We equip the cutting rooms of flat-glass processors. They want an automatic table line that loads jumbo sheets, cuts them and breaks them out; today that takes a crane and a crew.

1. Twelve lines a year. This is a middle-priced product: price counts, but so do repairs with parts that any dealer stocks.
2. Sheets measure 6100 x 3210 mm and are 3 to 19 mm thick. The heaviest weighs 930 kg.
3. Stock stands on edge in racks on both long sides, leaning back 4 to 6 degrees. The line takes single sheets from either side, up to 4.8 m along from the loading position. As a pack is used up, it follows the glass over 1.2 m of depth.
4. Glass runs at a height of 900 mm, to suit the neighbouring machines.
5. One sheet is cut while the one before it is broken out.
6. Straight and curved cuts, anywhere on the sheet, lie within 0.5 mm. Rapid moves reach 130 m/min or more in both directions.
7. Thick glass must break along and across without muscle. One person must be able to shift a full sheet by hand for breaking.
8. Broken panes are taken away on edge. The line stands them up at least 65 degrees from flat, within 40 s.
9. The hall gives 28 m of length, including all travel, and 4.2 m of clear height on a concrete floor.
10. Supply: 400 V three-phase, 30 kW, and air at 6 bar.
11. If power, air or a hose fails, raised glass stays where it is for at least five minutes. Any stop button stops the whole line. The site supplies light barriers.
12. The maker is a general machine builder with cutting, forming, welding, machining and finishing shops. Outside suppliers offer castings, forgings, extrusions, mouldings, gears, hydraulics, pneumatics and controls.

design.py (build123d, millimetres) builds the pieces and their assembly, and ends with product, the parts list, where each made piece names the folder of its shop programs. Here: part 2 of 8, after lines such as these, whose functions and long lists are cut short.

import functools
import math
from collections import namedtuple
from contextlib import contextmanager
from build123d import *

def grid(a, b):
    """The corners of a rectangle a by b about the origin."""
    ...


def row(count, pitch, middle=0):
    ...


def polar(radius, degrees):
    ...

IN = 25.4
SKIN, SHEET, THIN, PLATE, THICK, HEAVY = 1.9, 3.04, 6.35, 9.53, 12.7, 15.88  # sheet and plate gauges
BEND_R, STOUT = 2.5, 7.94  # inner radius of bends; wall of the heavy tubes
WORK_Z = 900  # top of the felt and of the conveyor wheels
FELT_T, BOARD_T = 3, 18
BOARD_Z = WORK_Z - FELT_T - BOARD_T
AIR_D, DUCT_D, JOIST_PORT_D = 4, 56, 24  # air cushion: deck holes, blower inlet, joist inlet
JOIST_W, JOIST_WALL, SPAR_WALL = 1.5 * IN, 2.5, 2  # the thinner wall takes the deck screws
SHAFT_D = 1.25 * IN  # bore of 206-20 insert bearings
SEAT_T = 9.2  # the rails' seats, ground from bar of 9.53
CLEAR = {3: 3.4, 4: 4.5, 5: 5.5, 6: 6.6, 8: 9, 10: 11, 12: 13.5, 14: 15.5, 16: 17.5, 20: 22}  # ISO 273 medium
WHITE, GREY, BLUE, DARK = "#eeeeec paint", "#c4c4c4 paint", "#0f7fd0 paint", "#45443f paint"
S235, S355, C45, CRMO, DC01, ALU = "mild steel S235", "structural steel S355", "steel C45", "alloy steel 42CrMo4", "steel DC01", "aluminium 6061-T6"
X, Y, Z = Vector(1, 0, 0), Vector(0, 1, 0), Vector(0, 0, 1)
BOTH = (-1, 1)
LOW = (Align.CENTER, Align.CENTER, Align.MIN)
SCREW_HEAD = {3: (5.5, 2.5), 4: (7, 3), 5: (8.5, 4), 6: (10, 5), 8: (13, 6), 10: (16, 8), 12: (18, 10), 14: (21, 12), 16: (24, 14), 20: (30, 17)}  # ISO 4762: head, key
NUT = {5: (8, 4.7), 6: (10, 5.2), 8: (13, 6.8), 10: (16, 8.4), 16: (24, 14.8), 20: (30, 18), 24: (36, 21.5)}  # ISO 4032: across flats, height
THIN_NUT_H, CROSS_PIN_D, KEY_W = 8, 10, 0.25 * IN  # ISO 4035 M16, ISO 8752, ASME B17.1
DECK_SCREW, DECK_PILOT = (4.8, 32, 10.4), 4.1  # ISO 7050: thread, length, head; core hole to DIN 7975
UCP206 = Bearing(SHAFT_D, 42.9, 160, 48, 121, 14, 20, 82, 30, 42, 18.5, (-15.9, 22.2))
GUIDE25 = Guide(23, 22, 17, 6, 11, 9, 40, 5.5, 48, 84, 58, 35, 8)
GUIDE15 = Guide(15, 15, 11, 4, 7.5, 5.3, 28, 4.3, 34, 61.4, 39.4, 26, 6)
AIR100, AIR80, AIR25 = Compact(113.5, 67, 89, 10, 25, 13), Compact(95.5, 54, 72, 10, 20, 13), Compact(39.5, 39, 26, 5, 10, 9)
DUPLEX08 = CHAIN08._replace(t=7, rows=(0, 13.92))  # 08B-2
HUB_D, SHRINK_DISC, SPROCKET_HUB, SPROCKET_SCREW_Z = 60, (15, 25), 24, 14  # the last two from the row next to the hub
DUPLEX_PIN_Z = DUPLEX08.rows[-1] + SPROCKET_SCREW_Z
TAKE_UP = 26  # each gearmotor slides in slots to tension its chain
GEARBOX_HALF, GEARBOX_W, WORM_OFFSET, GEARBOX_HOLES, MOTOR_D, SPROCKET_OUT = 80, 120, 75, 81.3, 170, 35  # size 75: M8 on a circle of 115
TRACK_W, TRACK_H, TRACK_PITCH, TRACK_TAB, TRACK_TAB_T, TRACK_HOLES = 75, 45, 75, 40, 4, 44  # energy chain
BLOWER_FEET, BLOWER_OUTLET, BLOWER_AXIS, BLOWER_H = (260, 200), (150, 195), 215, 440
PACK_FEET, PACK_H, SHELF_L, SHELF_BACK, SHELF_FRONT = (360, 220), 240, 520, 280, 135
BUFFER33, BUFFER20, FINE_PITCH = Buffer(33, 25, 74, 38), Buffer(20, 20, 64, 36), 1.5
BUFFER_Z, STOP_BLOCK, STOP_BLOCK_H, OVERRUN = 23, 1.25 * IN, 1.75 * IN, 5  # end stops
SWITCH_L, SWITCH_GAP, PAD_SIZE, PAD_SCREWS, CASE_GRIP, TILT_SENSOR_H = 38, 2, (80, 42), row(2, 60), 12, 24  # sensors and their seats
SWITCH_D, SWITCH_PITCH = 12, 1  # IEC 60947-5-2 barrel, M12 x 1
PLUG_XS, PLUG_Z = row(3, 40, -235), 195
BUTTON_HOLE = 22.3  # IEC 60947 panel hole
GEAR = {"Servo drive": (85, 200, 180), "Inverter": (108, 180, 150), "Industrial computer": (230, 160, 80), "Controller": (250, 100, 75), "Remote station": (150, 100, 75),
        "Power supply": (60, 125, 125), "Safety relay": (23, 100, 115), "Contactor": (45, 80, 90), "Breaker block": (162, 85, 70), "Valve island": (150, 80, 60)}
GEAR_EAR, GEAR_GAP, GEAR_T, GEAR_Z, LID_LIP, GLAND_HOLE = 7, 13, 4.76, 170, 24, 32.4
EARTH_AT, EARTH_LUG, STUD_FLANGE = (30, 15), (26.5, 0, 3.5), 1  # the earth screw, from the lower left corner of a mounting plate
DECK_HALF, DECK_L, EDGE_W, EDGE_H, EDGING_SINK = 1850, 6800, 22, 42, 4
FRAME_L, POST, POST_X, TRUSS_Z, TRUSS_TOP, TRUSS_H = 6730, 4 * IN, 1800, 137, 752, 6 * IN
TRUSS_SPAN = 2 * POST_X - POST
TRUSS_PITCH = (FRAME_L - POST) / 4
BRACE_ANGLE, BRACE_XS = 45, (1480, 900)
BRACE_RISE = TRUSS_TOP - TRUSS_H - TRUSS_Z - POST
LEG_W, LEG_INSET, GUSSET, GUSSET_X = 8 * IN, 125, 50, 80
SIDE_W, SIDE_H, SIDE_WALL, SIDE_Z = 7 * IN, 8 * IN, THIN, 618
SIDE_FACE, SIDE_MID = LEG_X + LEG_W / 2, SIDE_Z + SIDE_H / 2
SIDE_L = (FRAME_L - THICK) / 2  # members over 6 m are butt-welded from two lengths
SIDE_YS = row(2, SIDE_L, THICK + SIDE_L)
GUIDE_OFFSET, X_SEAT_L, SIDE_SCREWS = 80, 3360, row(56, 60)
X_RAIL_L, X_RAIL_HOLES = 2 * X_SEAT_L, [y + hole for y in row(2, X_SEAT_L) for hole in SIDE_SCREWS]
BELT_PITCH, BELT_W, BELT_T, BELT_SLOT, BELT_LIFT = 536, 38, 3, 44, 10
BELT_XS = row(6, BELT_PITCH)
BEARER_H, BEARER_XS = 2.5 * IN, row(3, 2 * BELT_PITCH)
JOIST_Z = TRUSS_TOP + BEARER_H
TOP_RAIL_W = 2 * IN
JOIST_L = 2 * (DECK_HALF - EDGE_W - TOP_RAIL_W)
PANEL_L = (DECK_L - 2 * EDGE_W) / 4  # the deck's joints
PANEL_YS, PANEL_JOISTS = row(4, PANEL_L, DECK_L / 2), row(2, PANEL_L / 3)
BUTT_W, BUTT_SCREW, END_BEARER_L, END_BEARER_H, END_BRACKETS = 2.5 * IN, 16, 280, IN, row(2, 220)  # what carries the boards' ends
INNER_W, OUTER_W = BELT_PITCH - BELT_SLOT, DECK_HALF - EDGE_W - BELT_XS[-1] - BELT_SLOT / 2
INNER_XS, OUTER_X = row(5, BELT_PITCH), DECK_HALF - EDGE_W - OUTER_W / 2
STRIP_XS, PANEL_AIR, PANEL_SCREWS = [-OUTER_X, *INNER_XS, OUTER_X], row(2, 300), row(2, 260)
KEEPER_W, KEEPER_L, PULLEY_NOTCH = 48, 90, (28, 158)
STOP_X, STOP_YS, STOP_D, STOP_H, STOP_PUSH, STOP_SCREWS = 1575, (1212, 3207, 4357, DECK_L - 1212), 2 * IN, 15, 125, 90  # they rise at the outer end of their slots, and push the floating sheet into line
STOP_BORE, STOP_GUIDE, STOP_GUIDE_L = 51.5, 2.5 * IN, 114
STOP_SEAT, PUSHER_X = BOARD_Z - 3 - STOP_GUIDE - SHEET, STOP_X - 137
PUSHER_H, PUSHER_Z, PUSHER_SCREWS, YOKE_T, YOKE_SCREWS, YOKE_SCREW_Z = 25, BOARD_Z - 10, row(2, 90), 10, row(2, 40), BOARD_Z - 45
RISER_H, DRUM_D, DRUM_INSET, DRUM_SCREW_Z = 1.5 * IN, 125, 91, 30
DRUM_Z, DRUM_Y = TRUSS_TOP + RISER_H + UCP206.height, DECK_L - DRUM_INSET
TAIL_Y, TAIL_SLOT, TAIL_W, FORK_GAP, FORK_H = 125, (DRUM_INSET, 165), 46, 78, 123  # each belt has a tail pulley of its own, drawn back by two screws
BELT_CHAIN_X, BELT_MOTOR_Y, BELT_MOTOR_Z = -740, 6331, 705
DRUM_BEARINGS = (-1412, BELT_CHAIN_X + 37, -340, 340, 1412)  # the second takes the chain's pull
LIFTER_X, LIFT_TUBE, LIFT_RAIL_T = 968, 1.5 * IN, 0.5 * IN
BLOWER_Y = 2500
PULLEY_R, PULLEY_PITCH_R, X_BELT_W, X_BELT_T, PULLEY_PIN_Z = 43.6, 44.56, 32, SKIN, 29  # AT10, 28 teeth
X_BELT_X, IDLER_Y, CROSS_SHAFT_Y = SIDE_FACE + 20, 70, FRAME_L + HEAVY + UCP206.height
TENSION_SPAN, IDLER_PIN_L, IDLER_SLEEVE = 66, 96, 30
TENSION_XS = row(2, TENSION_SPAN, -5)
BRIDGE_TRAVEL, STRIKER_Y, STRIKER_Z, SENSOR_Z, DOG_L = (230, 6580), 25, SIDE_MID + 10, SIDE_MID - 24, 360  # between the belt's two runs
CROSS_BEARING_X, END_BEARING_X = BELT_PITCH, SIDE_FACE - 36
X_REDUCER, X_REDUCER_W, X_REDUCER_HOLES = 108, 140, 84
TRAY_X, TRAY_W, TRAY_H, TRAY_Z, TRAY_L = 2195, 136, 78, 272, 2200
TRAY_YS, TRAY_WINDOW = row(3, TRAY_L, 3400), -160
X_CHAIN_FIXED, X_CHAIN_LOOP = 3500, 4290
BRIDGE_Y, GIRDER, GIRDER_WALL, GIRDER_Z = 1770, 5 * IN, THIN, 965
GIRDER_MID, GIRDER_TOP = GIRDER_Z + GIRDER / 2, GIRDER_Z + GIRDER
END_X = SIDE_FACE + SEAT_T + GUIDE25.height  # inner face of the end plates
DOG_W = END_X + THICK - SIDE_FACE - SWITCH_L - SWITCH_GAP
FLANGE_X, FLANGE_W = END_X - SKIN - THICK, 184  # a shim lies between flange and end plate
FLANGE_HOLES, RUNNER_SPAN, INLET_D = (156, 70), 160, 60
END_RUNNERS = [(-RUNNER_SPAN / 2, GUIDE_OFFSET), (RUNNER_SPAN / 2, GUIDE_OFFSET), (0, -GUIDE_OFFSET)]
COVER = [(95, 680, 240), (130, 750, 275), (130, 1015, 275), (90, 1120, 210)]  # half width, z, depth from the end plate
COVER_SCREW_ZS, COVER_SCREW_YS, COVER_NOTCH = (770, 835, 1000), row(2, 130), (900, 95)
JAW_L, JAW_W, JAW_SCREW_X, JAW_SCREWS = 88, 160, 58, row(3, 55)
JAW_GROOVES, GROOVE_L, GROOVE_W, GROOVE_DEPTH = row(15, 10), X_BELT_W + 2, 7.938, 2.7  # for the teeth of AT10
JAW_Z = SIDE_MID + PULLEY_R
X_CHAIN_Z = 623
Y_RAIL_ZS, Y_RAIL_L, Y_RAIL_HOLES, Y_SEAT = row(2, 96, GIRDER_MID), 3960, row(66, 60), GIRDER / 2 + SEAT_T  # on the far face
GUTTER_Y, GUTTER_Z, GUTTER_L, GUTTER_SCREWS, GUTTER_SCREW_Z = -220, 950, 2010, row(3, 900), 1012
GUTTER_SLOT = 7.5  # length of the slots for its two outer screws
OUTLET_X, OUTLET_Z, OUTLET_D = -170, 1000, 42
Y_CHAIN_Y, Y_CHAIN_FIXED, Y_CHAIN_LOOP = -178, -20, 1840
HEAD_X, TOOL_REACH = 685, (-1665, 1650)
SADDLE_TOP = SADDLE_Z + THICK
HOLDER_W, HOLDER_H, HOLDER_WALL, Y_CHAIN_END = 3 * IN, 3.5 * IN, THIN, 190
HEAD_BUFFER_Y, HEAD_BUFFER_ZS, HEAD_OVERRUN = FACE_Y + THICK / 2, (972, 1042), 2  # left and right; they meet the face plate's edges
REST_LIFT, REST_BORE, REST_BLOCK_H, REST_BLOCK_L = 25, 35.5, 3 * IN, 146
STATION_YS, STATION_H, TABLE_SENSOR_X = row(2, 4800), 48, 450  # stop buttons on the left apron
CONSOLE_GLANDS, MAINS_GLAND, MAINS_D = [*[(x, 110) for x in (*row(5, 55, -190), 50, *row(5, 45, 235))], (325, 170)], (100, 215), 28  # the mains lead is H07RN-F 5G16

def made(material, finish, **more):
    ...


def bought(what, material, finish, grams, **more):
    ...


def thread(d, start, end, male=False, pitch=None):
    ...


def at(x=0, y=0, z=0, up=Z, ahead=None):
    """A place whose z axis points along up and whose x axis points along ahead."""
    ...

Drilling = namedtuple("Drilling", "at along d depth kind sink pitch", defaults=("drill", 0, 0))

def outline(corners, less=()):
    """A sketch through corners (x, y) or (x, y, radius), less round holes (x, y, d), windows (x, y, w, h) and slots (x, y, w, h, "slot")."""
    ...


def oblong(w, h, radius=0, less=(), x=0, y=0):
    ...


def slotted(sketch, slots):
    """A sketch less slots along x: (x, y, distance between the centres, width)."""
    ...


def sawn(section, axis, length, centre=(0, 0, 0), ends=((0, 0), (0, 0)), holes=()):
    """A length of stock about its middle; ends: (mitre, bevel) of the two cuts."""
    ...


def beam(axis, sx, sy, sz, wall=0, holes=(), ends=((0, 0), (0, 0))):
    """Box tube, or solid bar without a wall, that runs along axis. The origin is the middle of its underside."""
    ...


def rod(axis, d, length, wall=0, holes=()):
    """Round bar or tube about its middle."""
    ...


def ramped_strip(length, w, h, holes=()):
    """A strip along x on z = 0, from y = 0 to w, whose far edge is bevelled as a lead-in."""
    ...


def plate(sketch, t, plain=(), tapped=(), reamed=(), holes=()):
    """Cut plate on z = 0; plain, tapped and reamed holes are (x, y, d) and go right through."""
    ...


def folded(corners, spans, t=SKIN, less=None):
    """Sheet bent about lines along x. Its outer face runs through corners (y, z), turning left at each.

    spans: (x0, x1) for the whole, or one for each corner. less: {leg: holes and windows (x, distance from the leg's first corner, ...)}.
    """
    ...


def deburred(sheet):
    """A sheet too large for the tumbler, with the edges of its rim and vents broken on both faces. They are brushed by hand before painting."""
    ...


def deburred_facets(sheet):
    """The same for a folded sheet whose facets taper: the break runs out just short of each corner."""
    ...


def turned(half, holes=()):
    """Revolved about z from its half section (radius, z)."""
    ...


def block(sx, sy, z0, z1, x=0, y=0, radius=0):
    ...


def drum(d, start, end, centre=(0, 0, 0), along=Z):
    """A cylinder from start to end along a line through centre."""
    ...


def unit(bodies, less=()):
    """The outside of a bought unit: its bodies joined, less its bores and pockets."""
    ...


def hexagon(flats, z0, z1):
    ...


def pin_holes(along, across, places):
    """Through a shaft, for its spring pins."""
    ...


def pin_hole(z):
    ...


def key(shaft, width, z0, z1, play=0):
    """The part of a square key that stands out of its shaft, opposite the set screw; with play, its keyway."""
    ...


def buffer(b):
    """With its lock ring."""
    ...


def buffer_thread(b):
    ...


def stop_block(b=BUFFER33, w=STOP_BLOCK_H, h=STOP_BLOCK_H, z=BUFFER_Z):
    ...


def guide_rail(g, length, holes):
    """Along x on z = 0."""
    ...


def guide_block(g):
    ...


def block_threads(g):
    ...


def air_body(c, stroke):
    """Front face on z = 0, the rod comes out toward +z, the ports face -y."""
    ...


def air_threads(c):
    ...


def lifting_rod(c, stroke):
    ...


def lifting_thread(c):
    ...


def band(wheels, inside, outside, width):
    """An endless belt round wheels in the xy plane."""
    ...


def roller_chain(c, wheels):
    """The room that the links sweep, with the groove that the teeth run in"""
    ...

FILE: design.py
def gearmotor(reach, hand=1, output=50):
    """Worm gearmotor. The output lies on z, the mounting face on z = 0; the motor points to +x, beside the output on the side of hand."""
    worm = (0, hand * WORM_OFFSET, -GEARBOX_W / 2)
    fins = outline([polar(MOTOR_D / 2 - depth, k * 20 + turn) for k in range(18) for depth, turn in ((14, -4), (3, -2), (3, 2), (14, 4))])
    with BuildPart() as stator:
        extrude(Plane(Vector(worm) + X * (GEARBOX_HALF + 25), Y, X) * fins, amount=reach - GEARBOX_HALF - 115, dir=X)
    cowl = at(reach - 90, *worm[1:], X) * turned([(0, 0), (MOTOR_D / 2, 0), (MOTOR_D / 2, 90, 22), (0, 90)])
    housing = block(2 * GEARBOX_HALF, 2 * GEARBOX_HALF + 40, -GEARBOX_W, 0, y=20 * hand, radius=20)
    flanges = [drum(100, GEARBOX_HALF - 20, GEARBOX_HALF + 15, worm, X), drum(MOTOR_D - 10, GEARBOX_HALF + 15, GEARBOX_HALF + 25, worm, X)]
    terminals = block(90, 90, worm[2] - MOTOR_D / 2 - 35, worm[2], GEARBOX_HALF + 85, worm[1], 8)
    holes = [drum(8, -16, 0, (x, y, 0)) for x, y in grid(GEARBOX_HOLES, GEARBOX_HOLES)]
    return unit([housing, *flanges, stator.part, cowl, terminals], [*holes, drum(output + 0.1, -GEARBOX_W, 0)])


def gearmotor_stub(longer=0):
    end = SPROCKET_OUT + SPROCKET_HUB + longer
    return unit([drum(50, -GEARBOX_W, 0), drum(SHAFT_D, 0, end + 3), key(SHAFT_D, KEY_W, end - 40, end)])


def hollow_output(width, shaft=SHAFT_D, output=50):
    """With the shrink disc that presses it on the shaft, drawn tightened."""
    d, end = output + 2 * SHRINK_DISC[0], -width - SHRINK_DISC[1] - 2
    return unit([drum(output, end, -1), drum(d, end, -width - 2)], [drum(shaft - 0.02, end, 0)])


GEARBOX_THREADS = [thread(8, (x, y, 0), (x, y, -16)) for x, y in grid(GEARBOX_HOLES, GEARBOX_HOLES)]
GEARBOX_SLOTS = [(0, 0, TAKE_UP, 42), *[(x, y, TAKE_UP, 10) for x, y in grid(GEARBOX_HOLES, GEARBOX_HOLES)]]


def angle_servo(side, depth, neck, flange, length, output, holes, screw):
    """Servo on a right-angle reducer. The output lies on z, the mounting face on z = 0; the motor points to +x."""
    motor = at(side / 2 + neck, 0, -depth / 2, X)
    bodies = [block(side, side, -depth, 0, radius=6), drum(side - 10, 0, side / 2 + neck, (0, 0, -depth / 2), X), motor * block(flange, flange, 0, length - 35, radius=14),
              motor * drum(flange - 25, length - 35, length), *[motor * drum(26, 0, flange / 2 + 18, (0, 0, z), -Y) for z in (length - 70, length - 17)]]
    return unit(bodies, [drum(output + 0.1, -depth, 0), *[drum(screw, -2 * screw, 0, (x, y, 0)) for x, y in grid(holes, holes)]])


def energy_chain(lower, upper, rise):
    """The lower run lies on z = 0 and the upper one on z = rise; both run from the loop at x = 0 toward -x, and end in a tab."""
    r, middle, side, bar = rise / 2, (rise + TRACK_H) / 2, 7, 4
    with BuildSketch() as links:
        with Locations((0, middle)):
            Circle(r + TRACK_H / 2)
            Circle(r - TRACK_H / 2, mode=Mode.SUBTRACT)
            Rectangle(2 * rise, 2 * rise, align=(Align.MAX, Align.CENTER), mode=Mode.SUBTRACT)
        for run, z in ((lower, 0), (upper, rise)):
            with Locations((0, z)):
                Rectangle(run, TRACK_H, align=(Align.MAX, Align.MIN))
    round_loop = round(math.pi * r / TRACK_PITCH)
    rungs = [Pos(-TRACK_PITCH * (k + 0.5), z + TRACK_H / 2) for run, z in ((lower, 0), (upper, rise)) for k in range(int(run / TRACK_PITCH - 0.3))]
    rungs += [Pos(0, middle) * Rot(0, 0, 180 * (k + 0.5) / round_loop) * Pos(0, -r) for k in range(round_loop)]
    with BuildSketch() as bars:
        with Locations(*[rung * Pos(0, s * (TRACK_H / 2 - bar)) for rung in rungs for s in BOTH]):
            Rectangle(0.45 * TRACK_PITCH, bar)
    with BuildPart() as chain:
        for y in (-TRACK_W / 2, TRACK_W / 2 - side):
            extrude(Plane.XZ.offset(y) * links.sketch, amount=side, dir=-Y)
        with Locations((-lower - TRACK_TAB / 2, 0, 0), (-upper - TRACK_TAB / 2, 0, rise)):
            with Locations((5, 0)):
                Box(TRACK_TAB + 10, TRACK_W, TRACK_TAB_T, align=LOW)
            with GridLocations(0, TRACK_HOLES, 1, 2):
                Cylinder(CLEAR[6] / 2, TRACK_TAB_T, align=LOW, mode=Mode.SUBTRACT)
        extrude(Plane.XZ.offset(side - TRACK_W / 2) * bars.sketch, amount=TRACK_W - 2 * side, dir=-Y)
    return chain.part


@bought("centrifugal blower 400 V 3 kW with silencer, throttle valve and rubber mounts", "steel", "grey paint", 42000)
def make_blower():
    axis = (0, 0, BLOWER_AXIS)
    bodies = [block(BLOWER_FEET[0] + 40, BLOWER_FEET[1] + 40, 0, 10), block(130, 160, 10, BLOWER_AXIS), drum(190, -150, 140, axis, Y), drum(400, 140, 250, axis, Y),
              drum(150, 250, 380, axis, Y), drum(80, BLOWER_AXIS, BLOWER_H, (*BLOWER_OUTLET, 0)), block(90, 90, BLOWER_AXIS, BLOWER_AXIS + 130, radius=8)]
    return unit(bodies, [drum(120, 300, 380, axis, Y), *[drum(CLEAR[8], 0, 10, (x, y, 0)) for x, y in grid(*BLOWER_FEET)]])


def power_pack(sockets=()):
    bodies = [block(PACK_FEET[0] + 40, PACK_FEET[1] + 30, 0, 10), block(90, 130, 10, 190), drum(190, 45, 340, (0, 0, 110), X), block(255, 190, 10, 150, -172.5, radius=12),
              block(150, 90, 150, 215, -225, radius=5), block(80, 80, 150, PACK_H, 130, radius=8)]  # foot, manifold, motor, tank, valve bank, terminal box
    return unit(bodies, [*sockets, *[drum(CLEAR[8], 0, 10, (x, y, 0)) for x, y in grid(*PACK_FEET)]])


@bought("hydraulic power pack 400 V 4 kW, 12.5 l/min at 160 bar, with relief, unloading, 4/3 and load-holding valves", "steel", "#173f52 paint", 52000)
def make_table_power_pack():
    return power_pack([drum(16, 35, 45, (x, 0, PLUG_Z), -Y) for x in PLUG_XS])


@bought("hydraulic power pack 400 V 4 kW, 12.5 l/min at 160 bar, with relief valve and four proportional 4/3 and load-holding valves 24 V", "steel", "#173f52 paint", 60000)
def make_loader_power_pack():
    return power_pack()


def valve_plug():
    return unit([block(28, 28, 0, 35, radius=4), drum(16, -10, 0)])


@bought("solenoid valve plug 24 V, red", "PA6", "red plastic", 30)
def make_red_valve_plug():
    return valve_plug()


@bought("solenoid valve plug 24 V, green", "PA6", "green plastic", 30)
def make_green_valve_plug():
    return valve_plug()


@made(S235, WHITE)
def make_pump_shelf():
    return deburred(plate(oblong(SHELF_L, SHELF_BACK + SHELF_FRONT, 8, y=(SHELF_FRONT - SHELF_BACK) / 2), PLATE, tapped=[(x, y, 8) for x, y in grid(*PACK_FEET)]))


@bought("inductive proximity switch M12 x 1, 24 V, range 4, with lock nut and plug", "brass", "nickel", 30, threads=[thread(SWITCH_D, (0, 0, -SWITCH_L), (0, 0, 0), True, SWITCH_PITCH)])
def make_proximity_switch():
    return unit([drum(SWITCH_D, -SWITCH_L, 0), hexagon(17, 0, 4), drum(11, 4, 30)])


def switch_hole(x, y, t):
    """The fine thread for a proximity switch, through a plate of that thickness."""
    return Drilling((x, y, t), -Z, SWITCH_D, t, "tap", pitch=SWITCH_PITCH)


@made(S235, WHITE)
def make_mounting_pad():
    """For a case with two screws, or for a proximity switch."""
    return plate(oblong(*PAD_SIZE, 4), PLATE, tapped=[(x, 0, 5) for x in PAD_SCREWS], holes=[switch_hole(0, 0, PLATE)])


def padded_case(h, w=PAD_SIZE[1]):
    return unit([block(PAD_SIZE[0], w, 0, h, radius=4)], [drum(d, z, h, (x, 0, 0)) for x in PAD_SCREWS for d, z in ((CLEAR[5], 0), (10, CASE_GRIP))])


@bought("absolute inclination sensor 24 V, 360 degrees to 0.1, with fieldbus plug M12", "aluminium", "black paint", 160)
def make_tilt_sensor():
    return unit([padded_case(TILT_SENSOR_H), drum(12, 0, 33, (0, 0, TILT_SENSOR_H / 2), Y)])


# ======================================================================================================================
# Switchgear, buttons and the two small cabinets
# ======================================================================================================================
def gear_holes(layout):
    return [(x, z + s * (GEAR[name][1] / 2 + GEAR_EAR)) for name, x, z in layout for s in BOTH]


def cased(name):
    """A case with a terminal step along its lower edge, on a foot with two ears."""
    w, h, d = GEAR[name]
    holes = [drum(CLEAR[4], 0, 3, (x, y, 0)) for x, y in gear_holes([(name, 0, 0)])]
    return unit([block(w, h, 0, d, radius=3), block(18, h + 4 * GEAR_EAR, 0, 3)], [*holes, block(w, 30, d - 20, d, y=-h / 2)])


@bought("AC servo drive 400 V, 18 A peak, with safe torque off and fieldbus", "ABS", "dark grey plastic", 2700)
def make_servo_drive():
    return cased("Servo drive")


@bought("frequency inverter 400 V 2.2 kW, 6 A, with brake output and safe torque off", "ABS", "dark grey plastic", 1700)
def make_inverter():
    return cased("Inverter")


@bought("fanless industrial computer 24 V 60 W", "aluminium", "aluminium", 2500)
def make_industrial_computer():
    return cased("Industrial computer")


@bought("motion controller 24 V with 32 inputs, 32 outputs and an analogue output of 4 to 20 mA", "ABS", "grey plastic", 900)
def make_controller():
    return cased("Controller")


@bought("fieldbus station 24 V with 16 inputs and 16 outputs", "ABS", "grey plastic", 450)
def make_remote_station():
    return cased("Remote station")


@bought("power supply 400 V to 24 V 10 A, enclosed", "aluminium", "aluminium", 950)
def make_power_supply():
    return cased("Power supply")


@bought("two-channel safety relay 24 V for a linked stop loop, with instant, delayed and signal outputs", "PA6", "yellow plastic", 200)
def make_safety_relay():
    return cased("Safety relay")


@bought("contactor 400 V 38 A, coil 24 V", "PA6", "grey plastic", 420)
def make_contactor():
    return cased("Contactor")


@bought("block of circuit breakers and motor protectors 400 V with busbar and earth terminals", "PA6", "light grey plastic", 1100)
def make_breaker_block():
    return cased("Breaker block")


@bought("island of six 3/2 solenoid valves 24 V, with filter and regulators", "aluminium", "aluminium", 900)
def make_valve_island():
    return cased("Valve island")


def panel_device(what, finish, grams):
    return bought(what + ", for a hole of 22.3", "PA6", finish, grams, threads=[thread(22, (0, 0, -25), (0, 0, 0), True, 1.5)])


def button(*head):
    return unit([drum(20, -45, -25), drum(22, -25, 0), *head])


def push_button():
    return button(drum(29.5, 0, 11), drum(23, 11, 16))


@panel_device("emergency stop button, two opening contacts", "red plastic", 70)
def make_stop_button():
    return button(drum(29.5, 0, 11), drum(20, 11, 24), turned([(0, 24), (20, 24), (20, 39, 8), (0, 39)]))


@bought("yellow housing for an emergency stop, thread M22 x 1.5", "ABS", "yellow plastic", 130, threads=[thread(22, (0, 0, STATION_H), (0, 0, STATION_H - 28), pitch=1.5)])
def make_stop_station():
    return unit([padded_case(STATION_H, 68)], [drum(22, 2, STATION_H)])


@panel_device("push button 24 V, green", "green plastic", 40)
def make_green_button():
    return push_button()


@panel_device("push button 24 V, red", "red plastic", 40)
def make_red_button():
    return push_button()


@panel_device("push button 24 V, black", "black plastic", 40)
def make_black_button():
    return push_button()


@panel_device("selector switch 24 V", "black plastic", 45)
def make_selector():
    return button(drum(29.5, 0, 11), block(8, 28, 11, 28, radius=3))


@panel_device("flush capacitive sensor 24 V", "#8d8f92 plastic", 35)
def make_sheet_sensor():
    return button(drum(35, 0, FELT_T - 1))


@bought("panel nut M22 x 1.5", "PA6", "black plastic", 2, threads=[thread(22, (0, 0, 0), (0, 0, 5), pitch=1.5)])
def make_panel_nut():
    return unit([drum(27.5, 0, 5)], [drum(22, 0, 5)])


def grommet(hole, wall, bore):
    r = hole / 2
    return turned([(bore / 2, -wall - 2), (r + 1.5, -wall - 2), (r + 1.5, -wall), (r, -wall), (r, 0), (r + 3, 0), (r + 3, 3), (bore / 2, 3)])


@bought("strain-relief grommet for up to four cables, for a hole of 32.4 in sheet of 1.9", "rubber", "black rubber", 9)
def make_grommet():
    """Its split insert, which grips and seals each cable, isn't drawn"""
    return grommet(GLAND_HOLE, SKIN, 26)


@bought("nylon cable gland M40 x 1.5 with seal and dome nut, closed on a cable of 28", "PA6", "light grey plastic", 58, threads=[thread(40, (0, 0, 0), (0, 0, -10), True, 1.5)])
def make_mains_gland():
    return unit([drum(40, -10, 0), hexagon(46, 0, 9), drum(40, 9, 42), hexagon(46, 16, 34)], [drum(MAINS_D + 0.1, -10, 42)])


@bought("lock nut M40 x 1.5 for a cable gland", "PA6", "light grey plastic", 9, threads=[thread(40, (0, 0, 0), (0, 0, 7), pitch=1.5)])
def make_gland_nut():
    return unit([hexagon(50, 0, 7)], [drum(40, 0, 7)])


@bought("earthing stud M6 x 10 for stud welding, copper-plated", "steel", "copper", 2.5, threads=[thread(6, (0, 0, 0), (0, 0, 10), True)])
def make_earth_stud():
    return unit([drum(7.5, -STUD_FLANGE, 0), drum(6, 0, 10)])


@bought("ring terminal M6 for an earth wire of 10 mm2", "copper", "tin", 2)
def make_earth_lug():
    return unit([drum(12, 0, 1), block(10, 5, 0, 1, 9), drum(6.7, 13, EARTH_LUG[0], (0, 0, EARTH_LUG[2]), X)], [drum(6.4, 0, 1)])


def lid_holes(w, h):
    return [(x, h / 2 + z) for x, z in grid(w - 60, h - LID_LIP - 4)]


def cabinet_shell(w, d, h, floor, roof=()):
    """Open toward -y; floor and roof: the x of their holes."""
    pilots = lambda up: [(x, up, 3.3) for x in row(2, w - 60)]
    less = {0: pilots(LID_LIP / 2 - 2), 1: [(x, d / 2, GLAND_HOLE) for x in floor], 3: [(x, d / 3, BUTTON_HOLE) for x in roof], 4: pilots(LID_LIP / 2 + 2)}
    return folded([(0, LID_LIP), (0, 0), (d, 0), (d, h), (0, h), (0, h - LID_LIP)], (SKIN - w / 2, w / 2 - SKIN), less=less)


def cabinet_side(w, d, h):
    return plate(oblong(d, h, BEND_R + SKIN, x=d / 2, y=h / 2), SKIN)


def cabinet_lid(w, d, h):
    return plate(oblong(w, h - 6, 4, y=h / 2), SKIN, [(x, z, CLEAR[4]) for x, z in lid_holes(w, h)])


def earth_hole(w, z0):
    return EARTH_AT[0] - w / 2, z0 + EARTH_AT[1]


def gear_plate(w, z0, z1, layout):
    return plate(oblong(w - 2 * SKIN, z1 - z0, y=(z0 + z1) / 2), GEAR_T, tapped=[*[(x, z, 4) for x, z in gear_holes(layout)], (*earth_hole(w, z0), 6)])


# ======================================================================================================================
# Scoring table
# ======================================================================================================================
@made(S235, WHITE)
def make_truss_post():
    return beam("Z", POST, POST, JOIST_Z - TRUSS_Z, 4)


@made(S235, WHITE)
def make_truss_lower_chord():
    return beam("X", TRUSS_SPAN, POST, POST, 3)


@made(S235, WHITE)
def make_truss_upper_chord():
    return beam("X", TRUSS_SPAN, POST, TRUSS_H, 4)


@made(S235, WHITE)
def make_truss_brace():
    cut = (0, BRACE_ANGLE - 90)
    return beam("X", BRACE_RISE / math.sin(math.radians(BRACE_ANGLE)), 3 * IN, 3 * IN, 3, ends=(cut, cut))


@made(S235, GREY)
def make_lower_rail():
    return beam("Y", POST, TRUSS_PITCH - POST, POST, 3)


@made(S235, GREY)
def make_table_leg():
    return beam("Z", LEG_W, POST, SIDE_Z - PLATE - TRUSS_Z - THICK, 4)


@made(S235, GREY)
def make_leg_sole():
    return plate(oblong(LEG_W, POST, 6), THICK, tapped=[(0, 0, 24)])


@made(S235, GREY)
def make_leg_cap():
    return plate(oblong(LEG_W, POST + 110, 6), PLATE)


@made(S235, GREY)
def make_leg_gusset():
    return plate(outline([(0, 0), (GUSSET, 0), (GUSSET, -8), (8, -GUSSET), (0, -GUSSET)]), THIN)


@bought("levelling foot M24 x 170 with lock nut, base 145, 3000 kg", "steel", "#2c2c2c paint", 2200, threads=[thread(24, (0, 0, TRUSS_Z), (0, 0, 200), True)])
def make_table_foot():
    return unit([turned([(0, 0), (72.5, 0), (72.5, 14), (25, 36), (12, 36), (12, 200), (0, 200)]), hexagon(30, 42, 60), hexagon(NUT[24][0], TRUSS_Z - NUT[24][1], TRUSS_Z)])


@made(S235, WHITE)
def make_top_rail():
    return beam("Y", TOP_RAIL_W, FRAME_L / 2 - SHEET, BEARER_H, JOIST_WALL)


@made(S235, WHITE)
def make_corner_plate():
    return plate(oblong(POST, BEARER_H), SHEET)


def bearer(holes=()):
    return beam("Y", POST, FRAME_L / 2 - SHEET, BEARER_H, JOIST_WALL, holes)


@made(S235, WHITE)
def make_air_bearer():
    """The middle bearer leads the blower's air to the joists."""
    middle = (FRAME_L / 2 + SHEET) / 2
    ports = [Drilling((0, y + dy - middle, BEARER_H), -Z, JOIST_PORT_D, JOIST_WALL) for y in PANEL_YS[:2] for dy in PANEL_JOISTS]
    return bearer([*ports, Drilling((0, BLOWER_Y - middle, 0), Z, DUCT_D, JOIST_WALL)])


@made(S235, WHITE)
def make_far_air_bearer():
    """The outer bearers are the same piece; they lead no air."""
    middle = FRAME_L - (FRAME_L / 2 + SHEET) / 2
    return bearer([Drilling((0, y + dy - middle, BEARER_H), -Z, JOIST_PORT_D, JOIST_WALL) for y in PANEL_YS[2:] for dy in PANEL_JOISTS])


@made(S235, WHITE)
def make_deck_joist():
    """It takes the screws of both boards that meet on it."""
    holes = [Drilling((x + dx, s * BUTT_SCREW, BEARER_H), -Z, DECK_PILOT, SPAR_WALL) for x in STRIP_XS for dx in PANEL_SCREWS for s in BOTH]
    return beam("X", JOIST_L, BUTT_W, BEARER_H, SPAR_WALL, holes)


@made(S235, WHITE)
def make_end_bearer():
    """Between two belts, under a board's end and the edging."""
    screwed = [(0, EDGE_W / 2), *[(x, EDGE_W + BUTT_SCREW) for x in PANEL_SCREWS]]
    return beam("X", END_BEARER_L, BUTT_W, END_BEARER_H, SPAR_WALL, [Drilling((x, y - BUTT_W / 2, END_BEARER_H), -Z, DECK_PILOT, SPAR_WALL) for x, y in screwed])


BRACKET_H = BOARD_Z - END_BEARER_H - TRUSS_TOP


@made(S235, WHITE)
def make_deck_bracket():
    """It reaches out under the drum shaft; x = 0 is the last truss's far face."""
    out = DECK_L - FRAME_L - 4
    return plate(outline([(10 - POST, 0), (-6, 0), (12, 33, 10), (out, BRACKET_H - 14), (out, BRACKET_H), (6, BRACKET_H), (-4, 55, 15), (10 - POST, 14)]), THIN)


@made(S235, WHITE)
def make_air_joist():
    holes = [Drilling((x + dx, 0, BEARER_H), -Z, d, SPAR_WALL) for x in STRIP_XS for d, some in ((DECK_PILOT, PANEL_SCREWS), (AIR_D, PANEL_AIR)) for dx in some]
    return beam("X", JOIST_L, JOIST_W, BEARER_H, SPAR_WALL, [*holes, Drilling((0, 0, 0), Z, JOIST_PORT_D, SPAR_WALL)])


def rail_seat(length, w, holes, d):
    """Welded on, and then ground and tapped in line with its fellows."""
    return beam("X", length, w, SEAT_T, holes=[Drilling((x, 0, SEAT_T), -Z, d, SEAT_T, "tap") for x in holes])


@made(S235, "ground steel")
def make_bridge_rail_seat():
    return rail_seat(X_SEAT_L, IN, SIDE_SCREWS, GUIDE25.screw)


@made(S235, BLUE)
def make_side_beam():
    return beam("Y", SIDE_W, SIDE_L, SIDE_H, SIDE_WALL, [Drilling((SIDE_W / 2, IDLER_Y - SIDE_YS[0], SIDE_H / 2), -X, 46, SIDE_WALL)])  # the idler's pin slides in this hole


@made(S235, DARK)
def make_switch_dog():
    """On it the controller brakes an axis that is too fast for the way that is left; the bridge needs 315 at its peak force."""
    return plate(oblong(DOG_L, DOG_W), PLATE)


@made(S235, GREY)
def make_tension_cap():
    """Its origin lies on the toothed belt's middle."""
    face, h, ear = SIDE_FACE - X_BELT_X, SIDE_H / 2, 45
    rim = [(face - SIDE_W, -h, 7), (face, -h, 7), (face, -ear), (50, -ear, 35), (50, ear, 35), (face, ear), (face, h, 7), (face - SIDE_W, h, 7)]
    return plate(outline(rim), THICK, [(x, 0, CLEAR[10]) for x in TENSION_XS])


@made(S235, GREY)
def make_bearing_cap_plate():
    return plate(oblong(SIDE_W, SIDE_H, 7), HEAVY, tapped=[(END_BEARING_X - SIDE_FACE + SIDE_W / 2, z, 14) for z in row(2, UCP206.bolts)])


@made(S235, WHITE)
def make_bearing_pad():
    return plate(oblong(60, UCP206.length + 10, 5), HEAVY, tapped=[(0, z, 14) for z in row(2, UCP206.bolts)])


@made(S235, WHITE)
def make_bearing_riser():
    return beam("Y", 2 * IN, UCP206.length, RISER_H, holes=[Drilling((0, y, RISER_H), -Z, 14, RISER_H, "tap") for y in row(2, UCP206.bolts)])


@made(S235, WHITE)
def make_reducer_bracket():
    back = FRAME_L - CROSS_SHAFT_Y
    rim = [(back, -110), (56, -56, 8), (56, 56, 8), (back, 56, 8)]
    return plate(outline(rim, [(30, 0, 60, 40), (0, 0, 40)]), PLATE, [(y, z, CLEAR[8]) for y, z in grid(X_REDUCER_HOLES, X_REDUCER_HOLES)])


@made(S235, WHITE)
def make_belt_motor_plate():
    top, near, far = JOIST_Z - BELT_MOTOR_Z, PANEL_YS[-1] + PANEL_JOISTS[1] - JOIST_W / 2 - BELT_MOTOR_Y, FRAME_L - POST - BELT_MOTOR_Y
    return plate(slotted(outline([(-75, -70, 10), (far, -70), (far, 40), (near + JOIST_W, top), (near, top), (near, 60, 10), (-75, 10, 10)]), GEARBOX_SLOTS), PLATE)


@made(S235, WHITE)
def make_fork_cheek():
    """A tail pulley's pin slides in its slot."""
    length, slot = TAIL_SLOT[1] + 30 - PLATE, (sum(TAIL_SLOT) / 2, DRUM_Z - TRUSS_TOP, TAIL_SLOT[1] - TAIL_SLOT[0], IN + 0.4)
    return plate(slotted(oblong(length, FORK_H, x=PLATE + length / 2, y=FORK_H / 2), [slot]), THIN)


@made(S235, WHITE)
def make_fork_back():
    return plate(oblong(FORK_GAP + 2 * THIN + 12, FORK_H, y=FORK_H / 2), PLATE, [(x, DRUM_Z - TRUSS_TOP, CLEAR[10]) for x in row(2, TENSION_SPAN)])


@made(S235, WHITE)
def make_blower_plate():
    return deburred(plate(oblong(780, 260, 8), PLATE, tapped=[(x, y, 8) for x, y in grid(*BLOWER_FEET)]))


@made(S235, BLUE)
def make_tray_bracket():
    reach = TRAY_X + TRAY_W / 2 - SIDE_FACE
    return plate(outline([(0, 0), (0, -70), (25, -70), (45, -20), (reach, -12), (reach, 0)]), 4.76)

@made(DC01, BLUE)
def make_cable_tray():
    fixing = [(X_CHAIN_FIXED - TRAY_YS[1] - TRACK_TAB / 2, y, CLEAR[6]) for y in row(2, TRACK_HOLES, TRAY_W / 2)]
    floor = [(TRAY_WINDOW, TRAY_W / 2, 150, 70), *fixing]  # for the cables and for an energy chain
    return deburred(folded([(-TRAY_W / 2, TRAY_H), (-TRAY_W / 2, 0), (TRAY_W / 2, 0), (TRAY_W / 2, TRAY_H)], (-TRAY_L / 2, TRAY_L / 2), less={1: floor}))


@made(DC01, BLUE)
def make_tray_lid():
    return deburred(plate(oblong(TRAY_L, TRAY_W), SKIN))


@made(S235, GREY)
def make_lift_tube():
    holes = [h for s in BOTH for h in (Drilling((s * LIFTER_X, 0, LIFT_TUBE), -Z, 20, 3), Drilling((s * LIFTER_X, 0, 0), Z, CLEAR[12], 3))]
    return beam("X", 2 * BELT_XS[-1] + 60, LIFT_TUBE, LIFT_TUBE, 3, holes)


@made(S235, GREY)
def make_lift_spacer():
    return plate(oblong(30, 60, 3), THICK)


@made(S235, GREY)
def make_lift_rail():
    return beam("Y", 1.5 * IN, 5900, LIFT_RAIL_T, 3, ends=((45, 0), (-45, 0)))


@bought("compact air cylinder 80 x 10, spring return, inside thread M12, 2850 N at 6 bar", "aluminium", "aluminium", 1150, threads=air_threads(AIR80))
def make_belt_cylinder():
    return air_body(AIR80, BELT_LIFT)


@bought("compact air cylinder 80 x 10, spring return, inside thread M12, 2850 N at 6 bar", "stainless steel", "stainless steel", 150, threads=lifting_thread(AIR80))
def make_belt_cylinder_rod():
    return lifting_rod(AIR80, BELT_LIFT)


@made(C45, "bright steel")
def make_drum_shaft():
    return rod("X", SHAFT_D, 2 * DRUM_BEARINGS[-1] + 60, holes=pin_holes(X, Z, [BELT_CHAIN_X - DUPLEX_PIN_Z]))


@made(ALU, "aluminium")
def make_belt_drum():
    r, half, bore = DRUM_D / 2, BELT_W / 2 + 1, SHAFT_D / 2 + 0.02
    flange = [(r, half), (r + 2, half), (r + 2, half + 1.5)]
    rim = [(bore, -half - 1.5), *[(x, -z) for x, z in flange[::-1]], *flange, (HUB_D / 2, half + 1.5), (HUB_D / 2, 39), (HUB_D / 2 - 1, 40), (bore, 40)]
    return turned(rim, [Drilling((HUB_D / 2, 0, DRUM_SCREW_Z), -X, 8, HUB_D / 2 - bore + 1, "tap")])


@bought("crowned belt pulley 125 x 46, on oil-filled sintered bronze bushes of bore 25.4", "aluminium", "aluminium", 1400)
def make_tail_pulley():
    """Its hub lies between the two tension screws."""
    r, half, hub = DRUM_D / 2, TAIL_W / 2, TENSION_SPAN / 2 - 5.4
    side = [(r, half / 3), (r - 0.5, half), (IDLER_SLEEVE / 2, half), (IDLER_SLEEVE / 2, hub), (IN / 2 + 0.04, hub)]
    return turned([*[(x, -z) for x, z in side[::-1]], *side])


@bought("endless polyurethane conveyor belt 38 x 3 with aramid cords and a fabric underside, spliced in place", "polyurethane rubber", "#7fb5a2 plastic", 1900)
def make_table_belt():
    """It is tensioned to 600 N a run, which takes 26 of its tail pulley's 74."""
    return band([(y, 0, DRUM_D / 2) for y in (TAIL_Y, DRUM_Y)], 0, BELT_T, BELT_W)


@bought("worm gear motor 400 V 2.2 kW, 20:1, 70 rpm, 230 N m", "aluminium", "#4d6f6c paint", 29000, threads=GEARBOX_THREADS)
def make_belt_gearmotor():
    return gearmotor(380, -1)


@bought("worm gear motor 400 V 2.2 kW, 20:1, 70 rpm, 230 N m", "steel", "steel", 2200)
def make_belt_gearmotor_shaft():
    return gearmotor_stub(DUPLEX08.rows[-1])


@bought("roller chain 08B-2, duplex, 82 pitches, 31 kN", "steel", "blackened steel", 1400)
def make_belt_chain():
    return roller_chain(DUPLEX08, [(0, 0, DUPLEX08.r), (DRUM_Y - BELT_MOTOR_Y, DRUM_Z - BELT_MOTOR_Z, DUPLEX08.r)])


def board_holes(screwed, air, more=(), both_ways=False):
    """A board that is laid either way up is countersunk on both faces."""
    faces = [(BOARD_T, -Z), (0, Z)][:1 + both_ways]
    holes = [Drilling((x, y, z), way, CLEAR[5], BOARD_T, sink=DECK_SCREW[2]) for z, way in faces for x, y in screwed]
    return holes + [Drilling((x, y, BOARD_T), -Z, d, BOARD_T) for x, y, d in [*[(x, y, AIR_D) for x, y in air], *more]]


def deck_board(w, length, *holes):
    return beam("Y" if length > w else "X", w, length, BOARD_T, holes=board_holes(*holes))


STRIP_AIR = [(x, y) for x in PANEL_AIR for y in PANEL_JOISTS]
STRIP_SCREWS = [(x, y) for x in PANEL_SCREWS for y in (*PANEL_JOISTS, *row(2, PANEL_L - 2 * BUTT_SCREW))]


def strip_outline(w, less=(), stop=None):
    """stop: the number of the sheet stop whose slot it has."""
    slots = [] if stop is None else [(STOP_X + STOP_PUSH / 2 - OUTER_X, STOP_YS[stop] - PANEL_YS[stop], STOP_PUSH, STOP_D + 3)]
    return slotted(oblong(w, PANEL_L, less=less), slots)


def strip_board(w, less=(), stop=None, both_ways=False):
    pilots = [] if stop is None else [(PUSHER_X + x - OUTER_X, STOP_YS[stop] - PANEL_YS[stop], 3.5) for x in PUSHER_SCREWS]
    return plate(strip_outline(w, less, stop), BOARD_T, holes=board_holes(STRIP_SCREWS, STRIP_AIR, pilots, both_ways))


def strip_felt(w, less=(), stop=None):
    """It is open over the screws, so that each board lifts out with its felt."""
    return plate(strip_outline(w, [*[(x, y, AIR_D) for x, y in STRIP_AIR], *[(x, y, 11) for x, y in STRIP_SCREWS], *less], stop), FELT_T)


def pulley_notches(w, end, sides=BOTH):
    return [(s * w / 2, end * PANEL_L / 2, 2 * PULLEY_NOTCH[0], 2 * PULLEY_NOTCH[1]) for s in sides]


def keeper_notches(sides=(1,)):
    return [(s * INNER_W / 2, 0, 2 * KEEPER_W + 1, KEEPER_L + 1) for s in sides]


BOARD, FELT = made("plywood", "plywood"), made("felt", "#222322 felt")


@BOARD
def make_inner_board():
    return deck_board(INNER_W, PANEL_L, STRIP_SCREWS, STRIP_AIR)


@BOARD
def make_inner_end_board():
    return strip_board(INNER_W, pulley_notches(INNER_W, -1))


@BOARD
def make_outer_board():
    return deck_board(OUTER_W, PANEL_L, STRIP_SCREWS, STRIP_AIR)


@BOARD
def make_near_outer_board():
    return strip_board(OUTER_W, pulley_notches(OUTER_W, -1, [1]), both_ways=True)


@BOARD
def make_first_stop_board():
    return strip_board(OUTER_W, pulley_notches(OUTER_W, -1, [-1]), stop=0, both_ways=True)


@BOARD
def make_second_stop_board():
    return strip_board(OUTER_W, stop=1)


@BOARD
def make_third_stop_board():
    return strip_board(OUTER_W, stop=2)


@FELT
def make_inner_felt():
    return strip_felt(INNER_W, keeper_notches())


@FELT
def make_inner_end_felt():
    return strip_felt(INNER_W, keeper_notches() + pulley_notches(INNER_W, -1))


@FELT
def make_middle_felt():
    return strip_felt(INNER_W, keeper_notches(BOTH))


@FELT
def make_middle_end_felt():
    return strip_felt(INNER_W, keeper_notches(BOTH) + pulley_notches(INNER_W, -1))


@FELT
def make_outer_felt():
    return strip_felt(OUTER_W)


@FELT
def make_near_outer_felt():
    return strip_felt(OUTER_W, pulley_notches(OUTER_W, -1, [1]))


@FELT
def make_first_stop_felt():
    return strip_felt(OUTER_W, pulley_notches(OUTER_W, -1, [-1]), stop=0)


@FELT
def make_second_stop_felt():
    return strip_felt(OUTER_W, stop=1)


@FELT
def make_third_stop_felt():
    return strip_felt(OUTER_W, stop=2)


@made("stainless steel 304", "stainless steel")
def make_belt_keeper():
    """Lies below the felt's face; the belt's edge runs along it."""
    return plate(oblong(KEEPER_W, KEEPER_L, 4), SKIN)


@made("beech", "beech")
def make_side_edging():
    return beam("Y", EDGE_W, PANEL_L, EDGE_H)


@made("beech", "beech")
def make_end_edging():
    """Its ramp lifts the sagging edge of a thin sheet on to the deck."""
    h = WORK_Z - BOARD_Z
    return ramped_strip(2 * DECK_HALF, EDGE_W, h, [Drilling((x, EDGE_W / 2, h), -Z, CLEAR[5], h, sink=DECK_SCREW[2] + 2 * EDGING_SINK) for x in STRIP_XS])


YOKE_X = STOP_X - STOP_GUIDE_L / 2 - PUSHER_X - YOKE_T
PUSHER_RODS = [(0, y, -PUSHER_H / 2) for y in row(2, 32)]


@bought("twin-rod guided air cylinder 20 x 125 on a foot, adjustable end stop and throttles, 280 N at 6 bar", "aluminium", "aluminium", 650)
def make_stop_pusher():
    """Its origin lies under the middle of its foot."""
    bores = [drum(10.1, YOKE_X - 185, YOKE_X, centre, X) for centre in PUSHER_RODS]
    bodies = [block(192, 62, -PUSHER_H, 0, YOKE_X - 97), block(130, 62, 0, BOARD_Z - PUSHER_Z)]
    return unit(bodies, [*bores, *[drum(CLEAR[5], -PUSHER_H, PUSHER_H, (x, 0, 0)) for x in PUSHER_SCREWS]])


@bought("twin-rod guided air cylinder 20 x 125 on a foot, adjustable end stop and throttles, 280 N at 6 bar", "steel", "bright steel", 400)
def make_stop_pusher_yoke():
    z = YOKE_SCREW_Z - PUSHER_Z
    bodies = [block(YOKE_T, 60, z - 7, -1, YOKE_X + YOKE_T / 2), *[drum(10, YOKE_X - 180, YOKE_X, centre, X) for centre in PUSHER_RODS]]
    return unit(bodies, [drum(CLEAR[5], YOKE_X, YOKE_X + YOKE_T, (0, y, z), X) for y in YOKE_SCREWS])


@made(ALU, "aluminium")
def make_stop_guide():
    """It takes the puck's side load off the cylinder's rod."""
    holes = [Drilling((0, 0, 0), Z, STOP_BORE, STOP_GUIDE), *[Drilling((x, 0, 0), Z, 5, 12, "blind tap") for x in row(2, STOP_SCREWS)]]
    holes += [Drilling((-STOP_GUIDE_L / 2, y, YOKE_SCREW_Z - STOP_SEAT - SHEET), X, 5, 13, "blind tap") for y in YOKE_SCREWS]
    return beam("X", STOP_GUIDE_L, STOP_GUIDE, STOP_GUIDE, holes=holes)


@made(S235, "zinc steel")
def make_stop_plate():
    holes = [(0, 0, AIR25.rod + 4), *[(s * AIR25.holes / 2, s * AIR25.holes / 2, CLEAR[5]) for s in BOTH], *[(x, 0, CLEAR[5]) for x in row(2, STOP_SCREWS)]]
    return plate(oblong(STOP_SCREWS + 24, 64, 6), SHEET, holes)


def puck(d, seat, sunk=1):
    """It stands on the rod of a cylinder that is fastened at the height of seat, and sinks below the felt's face."""
    length = WORK_Z - sunk - seat - AIR25.out
    return sawn({"type": "round", "d": d}, "Z", length, (0, 0, length / 2), holes=[Drilling((0, 0, 0), Z, 6, 15, "blind tap")])


@made("acetal (POM)", "white plastic")
def make_sheet_stop():
    return puck(STOP_D, STOP_SEAT, REST_LIFT - STOP_H)


@bought("profile rail 25 with carriages, 26.5 kN each, two lengths of 3360", "bearing steel", "ground steel", 21400)
def make_bridge_rail():
    return guide_rail(GUIDE25, X_RAIL_L, X_RAIL_HOLES)


@bought("profile rail 25 with carriages, 26.5 kN each, two lengths of 3360", "bearing steel", "ground steel", 510, threads=block_threads(GUIDE25))
def make_bridge_runner():
    return guide_block(GUIDE25)


@made(C45, "bright steel")
def make_cross_shaft():
    """From ground bar, h6."""
    return rod("X", SHAFT_D, 2 * X_BELT_X + 80, holes=pin_holes(X, Y, row(2, 2 * (X_BELT_X + PULLEY_PIN_Z))))


BRIDGE_SERVO = "AC servo motor 400 V 3 kW, 9.5 N m, absolute encoder, on a hollow-shaft bevel reducer 5:1 with shrink disc"


@bought(BRIDGE_SERVO, "aluminium", "black paint", 19000, threads=[thread(8, (x, y, 0), (x, y, -16)) for x, y in grid(X_REDUCER_HOLES, X_REDUCER_HOLES)])
def make_bridge_servo():
    return angle_servo(X_REDUCER, X_REDUCER_W, 75, 130, 230, 50, X_REDUCER_HOLES, 8)


@bought(BRIDGE_SERVO, "steel", "steel", 1900)
def make_bridge_servo_output():
    return hollow_output(X_REDUCER_W)


def pulley(r, width, bore, hub=0, hub_d=0, *less):
    """A flanged toothed pulley, drawn at its tip circle"""
    rim = [(r + 4, -width / 2 - 2.5), (r + 4, -width / 2 - 1), (r, -width / 2 - 1), (r, width / 2 + 1), (r + 4, width / 2 + 1), (r + 4, width / 2 + 2.5)]
    top = [(hub_d / 2, width / 2 + 2.5), (hub_d / 2, hub), (bore / 2, hub)] if hub else [(bore / 2, width / 2 + 2.5)]
    return unit([turned([(bore / 2, -width / 2 - 2.5), *rim, *top])], less)


@bought("timing pulley AT10, 28 teeth, for a belt of 32, bored 31.75 and cross-drilled 10", "steel", "blackened steel", 1700)
def make_bridge_pulley():
    return pulley(PULLEY_R, X_BELT_W, SHAFT_D, 39, HUB_D, pin_hole(PULLEY_PIN_Z))


@bought("idler pulley AT10, 28 teeth, on two sealed ball bearings and a sleeve of bore 25.4", "steel", "blackened steel", 1400)
def make_bridge_idler():
    return pulley(PULLEY_R, X_BELT_W, IDLER_SLEEVE + 0.1)


@bought("idler pulley AT10, 28 teeth, on two sealed ball bearings and a sleeve of bore 25.4", "steel", "bright steel", 90)
def make_bridge_idler_sleeve():
    """It lies between the two tension screws."""
    ends = row(2, TENSION_SPAN - 10.4, sum(TENSION_XS) / 2)
    return unit([drum(IDLER_SLEEVE, *ends)], [drum(IN + 0.05, *ends)])


@made(C45, "bright steel")
def make_idler_pin():
    return rod("X", IN, IDLER_PIN_L, holes=[Drilling((x, -IN / 2, 0), Y, 10, IN, "tap") for x in row(2, TENSION_SPAN)])


@bought("timing belt 32 AT10, steel cord, cut to 13720", "TPU", "black rubber", 2800)
def make_bridge_belt():
    """Its two ends meet in the bridge's jaws. Drawn endless and without teeth"""
    return band([(y, 0, PULLEY_R) for y in (IDLER_Y, CROSS_SHAFT_Y)], 0, X_BELT_T, X_BELT_W)


# ======================================================================================================================
# Bridge and head
# ======================================================================================================================
@made(S235, BLUE)
def make_bridge_beam():
    holes = [Drilling((x + dx, -GIRDER / 2, GUTTER_SCREW_Z - GIRDER_Z), Y, 5, GIRDER_WALL, "tap") for x in row(2, GUTTER_L) for dx in GUTTER_SCREWS]
    holes.append(Drilling((OUTLET_X, -GIRDER / 2, OUTLET_Z - GIRDER_Z), Y, OUTLET_D, GIRDER_WALL))
    return beam("X", 2 * FLANGE_X, GIRDER, GIRDER, GIRDER_WALL, holes)


@made(S235, "ground steel")
def make_head_rail_seat():
    return rail_seat(Y_RAIL_L, 0.75 * IN, Y_RAIL_HOLES, GUIDE15.screw)


@made(S235, BLUE)
def make_head_stop():
    z = HEAD_BUFFER_Y - GIRDER / 2
    return stop_block(BUFFER20, 1.5 * IN, z + 20, z)


@bought("viscoelastic safety buffer M20 x 1.5 with lock ring, stroke 20, 130 J", "steel", "blackened steel", 170, threads=buffer_thread(BUFFER20))
def make_head_buffer():
    return buffer(BUFFER20)


@made(S235, BLUE)
def make_bridge_flange():
    return plate(oblong(FLANGE_W, GIRDER + 16, 22), THICK, [(0, 0, INLET_D + 20)], [(y, z, 10) for y, z in grid(*FLANGE_HOLES)])


@made(DC01, "zinc steel")
def make_bridge_shim():
    """Its gauge is picked at assembly to fill the measured gap, so that the girder doesn't pull on the runners."""
    return plate(oblong(FLANGE_W, GIRDER + 16, 22), SKIN, [(0, 0, INLET_D + 20), *[(y, z, CLEAR[10]) for y, z in grid(*FLANGE_HOLES)]])


@made(S235, BLUE)
def make_end_plate():
    """Its origin lies on the floor under the beam's middle."""
    half = [(45, X_CHAIN_Z - PLATE - 6, 5), (45, COVER[0][1]), *[(y - SKIN - 4 * (k in (0, 3)), z + (3, 3, -5, -SKIN)[k]) for k, (y, z, _) in enumerate(COVER)]]
    holes = [(y + u, SIDE_MID + z + v, CLEAR[6]) for y, z in END_RUNNERS for u, v in grid(GUIDE25.holes, GUIDE25.holes)]
    holes += [(0, GIRDER_MID, INLET_D), *[(y, GIRDER_MID + z, CLEAR[10]) for y, z in grid(*FLANGE_HOLES)]]
    low, high = JAW_Z - PLATE - 2, JAW_Z + X_BELT_T + THIN
    windows = [(0, (low + high) / 2, JAW_W + 1, high - low)]
    edges = [Drilling((s * (COVER[1][0] - SKIN), z, THICK / 2), X * -s, 5, 12, "blind tap") for s in BOTH for z in COVER_SCREW_ZS]
    edges += [Drilling((y, COVER[-1][1] - SKIN, THICK / 2), -Y, 5, 12, "blind tap") for y in COVER_SCREW_YS]
    edges.append(Drilling((-HEAD_BUFFER_Y, HEAD_BUFFER_ZS[0], THICK), -Z, BUFFER20.d, THICK, "tap", pitch=FINE_PITCH))
    return plate(outline(half + [(-c[0], *c[1:]) for c in half[::-1]], windows), THICK, holes, holes=[switch_hole(0, SENSOR_Z, THICK), *edges])


@made(S235, BLUE)
def make_bridge_striker():
    return beam("Z", IN, STOP_BLOCK_H, 42)


def jaw_outline():
    return oblong(JAW_L, JAW_W, 3, x=(JAW_L - X_BELT_W) / 2)


@made(S235, BLUE)
def make_upper_belt_jaw():
    return plate(jaw_outline(), THIN, [(JAW_SCREW_X, y, CLEAR[8]) for y in JAW_SCREWS])


@made(DC01, "zinc steel")
def make_jaw_spacer():
    return plate(oblong(28, JAW_W, 3), X_BELT_T, [(0, y, CLEAR[8]) for y in JAW_SCREWS])


@made(S235, "zinc steel")
def make_lower_belt_jaw():
    blank = plate(jaw_outline(), PLATE, tapped=[(JAW_SCREW_X, y, 8) for y in JAW_SCREWS])
    with BuildPart() as jaw:
        add(blank)
        with BuildSketch(Plane.XY.offset(PLATE)), Locations(*[(0, y) for y in JAW_GROOVES]):
            SlotCenterToCenter(GROOVE_L, GROOVE_W)
        extrude(amount=-GROOVE_DEPTH, mode=Mode.SUBTRACT)
    part = jaw.part
    part.stock = blank.stock
    return part


@made(S235, BLUE)
def make_chain_driver():
    back = END_X + THICK - TRAY_X
    return plate(outline([(back, -26), (50, -26, 6), (50, -100, 6), (back, -100, 6)]), PLATE, tapped=[(x, -70, 6) for x in row(2, TRACK_HOLES)])


def cover_wall(side):
    """Half of an end cover's wall, from its lower edge to the seam on its crown."""
    corners, spans = [*[(side * y, z) for y, z, _ in COVER], (0, COVER[-1][1])], [*[(0, depth) for _, _, depth in COVER], (0, COVER[-1][2])]
    start = COVER[1 if side > 0 else 2][1]
    holes = [(0, abs(COVER_NOTCH[0] - start), 90, COVER_NOTCH[1]), *[(THICK / 2, abs(z - start), CLEAR[5]) for z in COVER_SCREW_ZS]]
    crown = [(THICK / 2, COVER[-1][0] - COVER_SCREW_YS[1] if side > 0 else COVER_SCREW_YS[1], CLEAR[5])]
    return folded(corners[::side], spans[::side], less={1: holes, 3: crown} if side > 0 else {2: holes, 0: crown})


@made(DC01, BLUE)
def make_cover_front():
    return deburred_facets(cover_wall(-1))


@made(DC01, BLUE)
def make_cover_back():
    return deburred_facets(cover_wall(1))


@made(DC01, BLUE)
def make_cover_face():
    return deburred_facets(folded([(depth + SKIN + 0.9 * (k in (0, 3)), z + (0, -1.5, 2, 0)[k]) for k, (_, z, depth) in enumerate(COVER)], [(-y, y) for y, _, _ in COVER]))


@made(DC01, BLUE)
def make_chain_gutter():
    """Its middle screw locates it along the beam. The left one takes the energy chain's end and the cables' outlet."""
    corners = [(GUTTER_Y, 46), (GUTTER_Y, 0), (-GIRDER / 2, 0), (-GIRDER / 2, 76)]
    floor = [(Y_CHAIN_FIXED - TRACK_TAB / 2 + GUTTER_L / 2, y, CLEAR[6]) for y in row(2, TRACK_HOLES, Y_CHAIN_Y - GUTTER_Y)]
    slot = (GUTTER_SLOT, CLEAR[5], "slot")
    fixings = [(x, GUTTER_SCREW_Z - GUTTER_Z, *size) for x, size in zip(GUTTER_SCREWS, (slot, (CLEAR[5],), slot))]
    back = [(OUTLET_X + GUTTER_L / 2, OUTLET_Z - GUTTER_Z, OUTLET_D), *fixings]
    return deburred(folded(corners, (-GUTTER_L / 2, GUTTER_L / 2), less={1: floor, 2: back}))


X_CHAIN = (X_CHAIN_LOOP - X_CHAIN_FIXED, X_CHAIN_LOOP - BRIDGE_Y - 70 - TRACK_TAB / 2, X_CHAIN_Z - TRAY_Z - SKIN)
Y_CHAIN = (Y_CHAIN_LOOP - Y_CHAIN_FIXED, Y_CHAIN_LOOP - HEAD_X - Y_CHAIN_END, SADDLE_TOP + HOLDER_H - GUTTER_Z - SKIN)


@bought("energy chain 75 x 45, radius 175, 3.8 m, with end brackets", "PA6", "#6b6b6b plastic", 4900)
def make_bridge_energy_chain():
    return energy_chain(*X_CHAIN)


@bought("rubber grommet for a hole of 60 in plate of 12.7", "rubber", "black rubber", 14)
def make_inlet_grommet():
    return grommet(INLET_D, THICK, INLET_D - 5)


@bought("rubber grommet for a hole of 42 in a wall of 8", "rubber", "black rubber", 7)
def make_outlet_grommet():
    return grommet(OUTLET_D, GIRDER_WALL + SKIN, OUTLET_D - 4)


@bought("energy chain 75 x 45, radius 140, 3.3 m, with end brackets", "PA6", "#6b6b6b plastic", 4300)
def make_head_energy_chain():
    return energy_chain(*Y_CHAIN)


RAIL_15 = "profile rail 15, cut to length, with carriages of 11.4 kN each"


@bought(RAIL_15, "bearing steel", "ground steel", 5650)
def make_head_rail():
    return guide_rail(GUIDE15, Y_RAIL_L, Y_RAIL_HOLES)


@bought(RAIL_15, "bearing steel", "ground steel", 180, threads=block_threads(GUIDE15))
def make_head_runner():
    return guide_block(GUIDE15)


def rack(length, w, h, holes, d):
    with BuildPart() as bar:
        Box(length, w, h, align=LOW)
        with Locations(*[(x, 0, h) for x in holes]):
            CounterBoreHole(CLEAR[d] / 2, SCREW_HEAD[d][0] / 2 + 0.5, d + 1, h)
    return bar.part
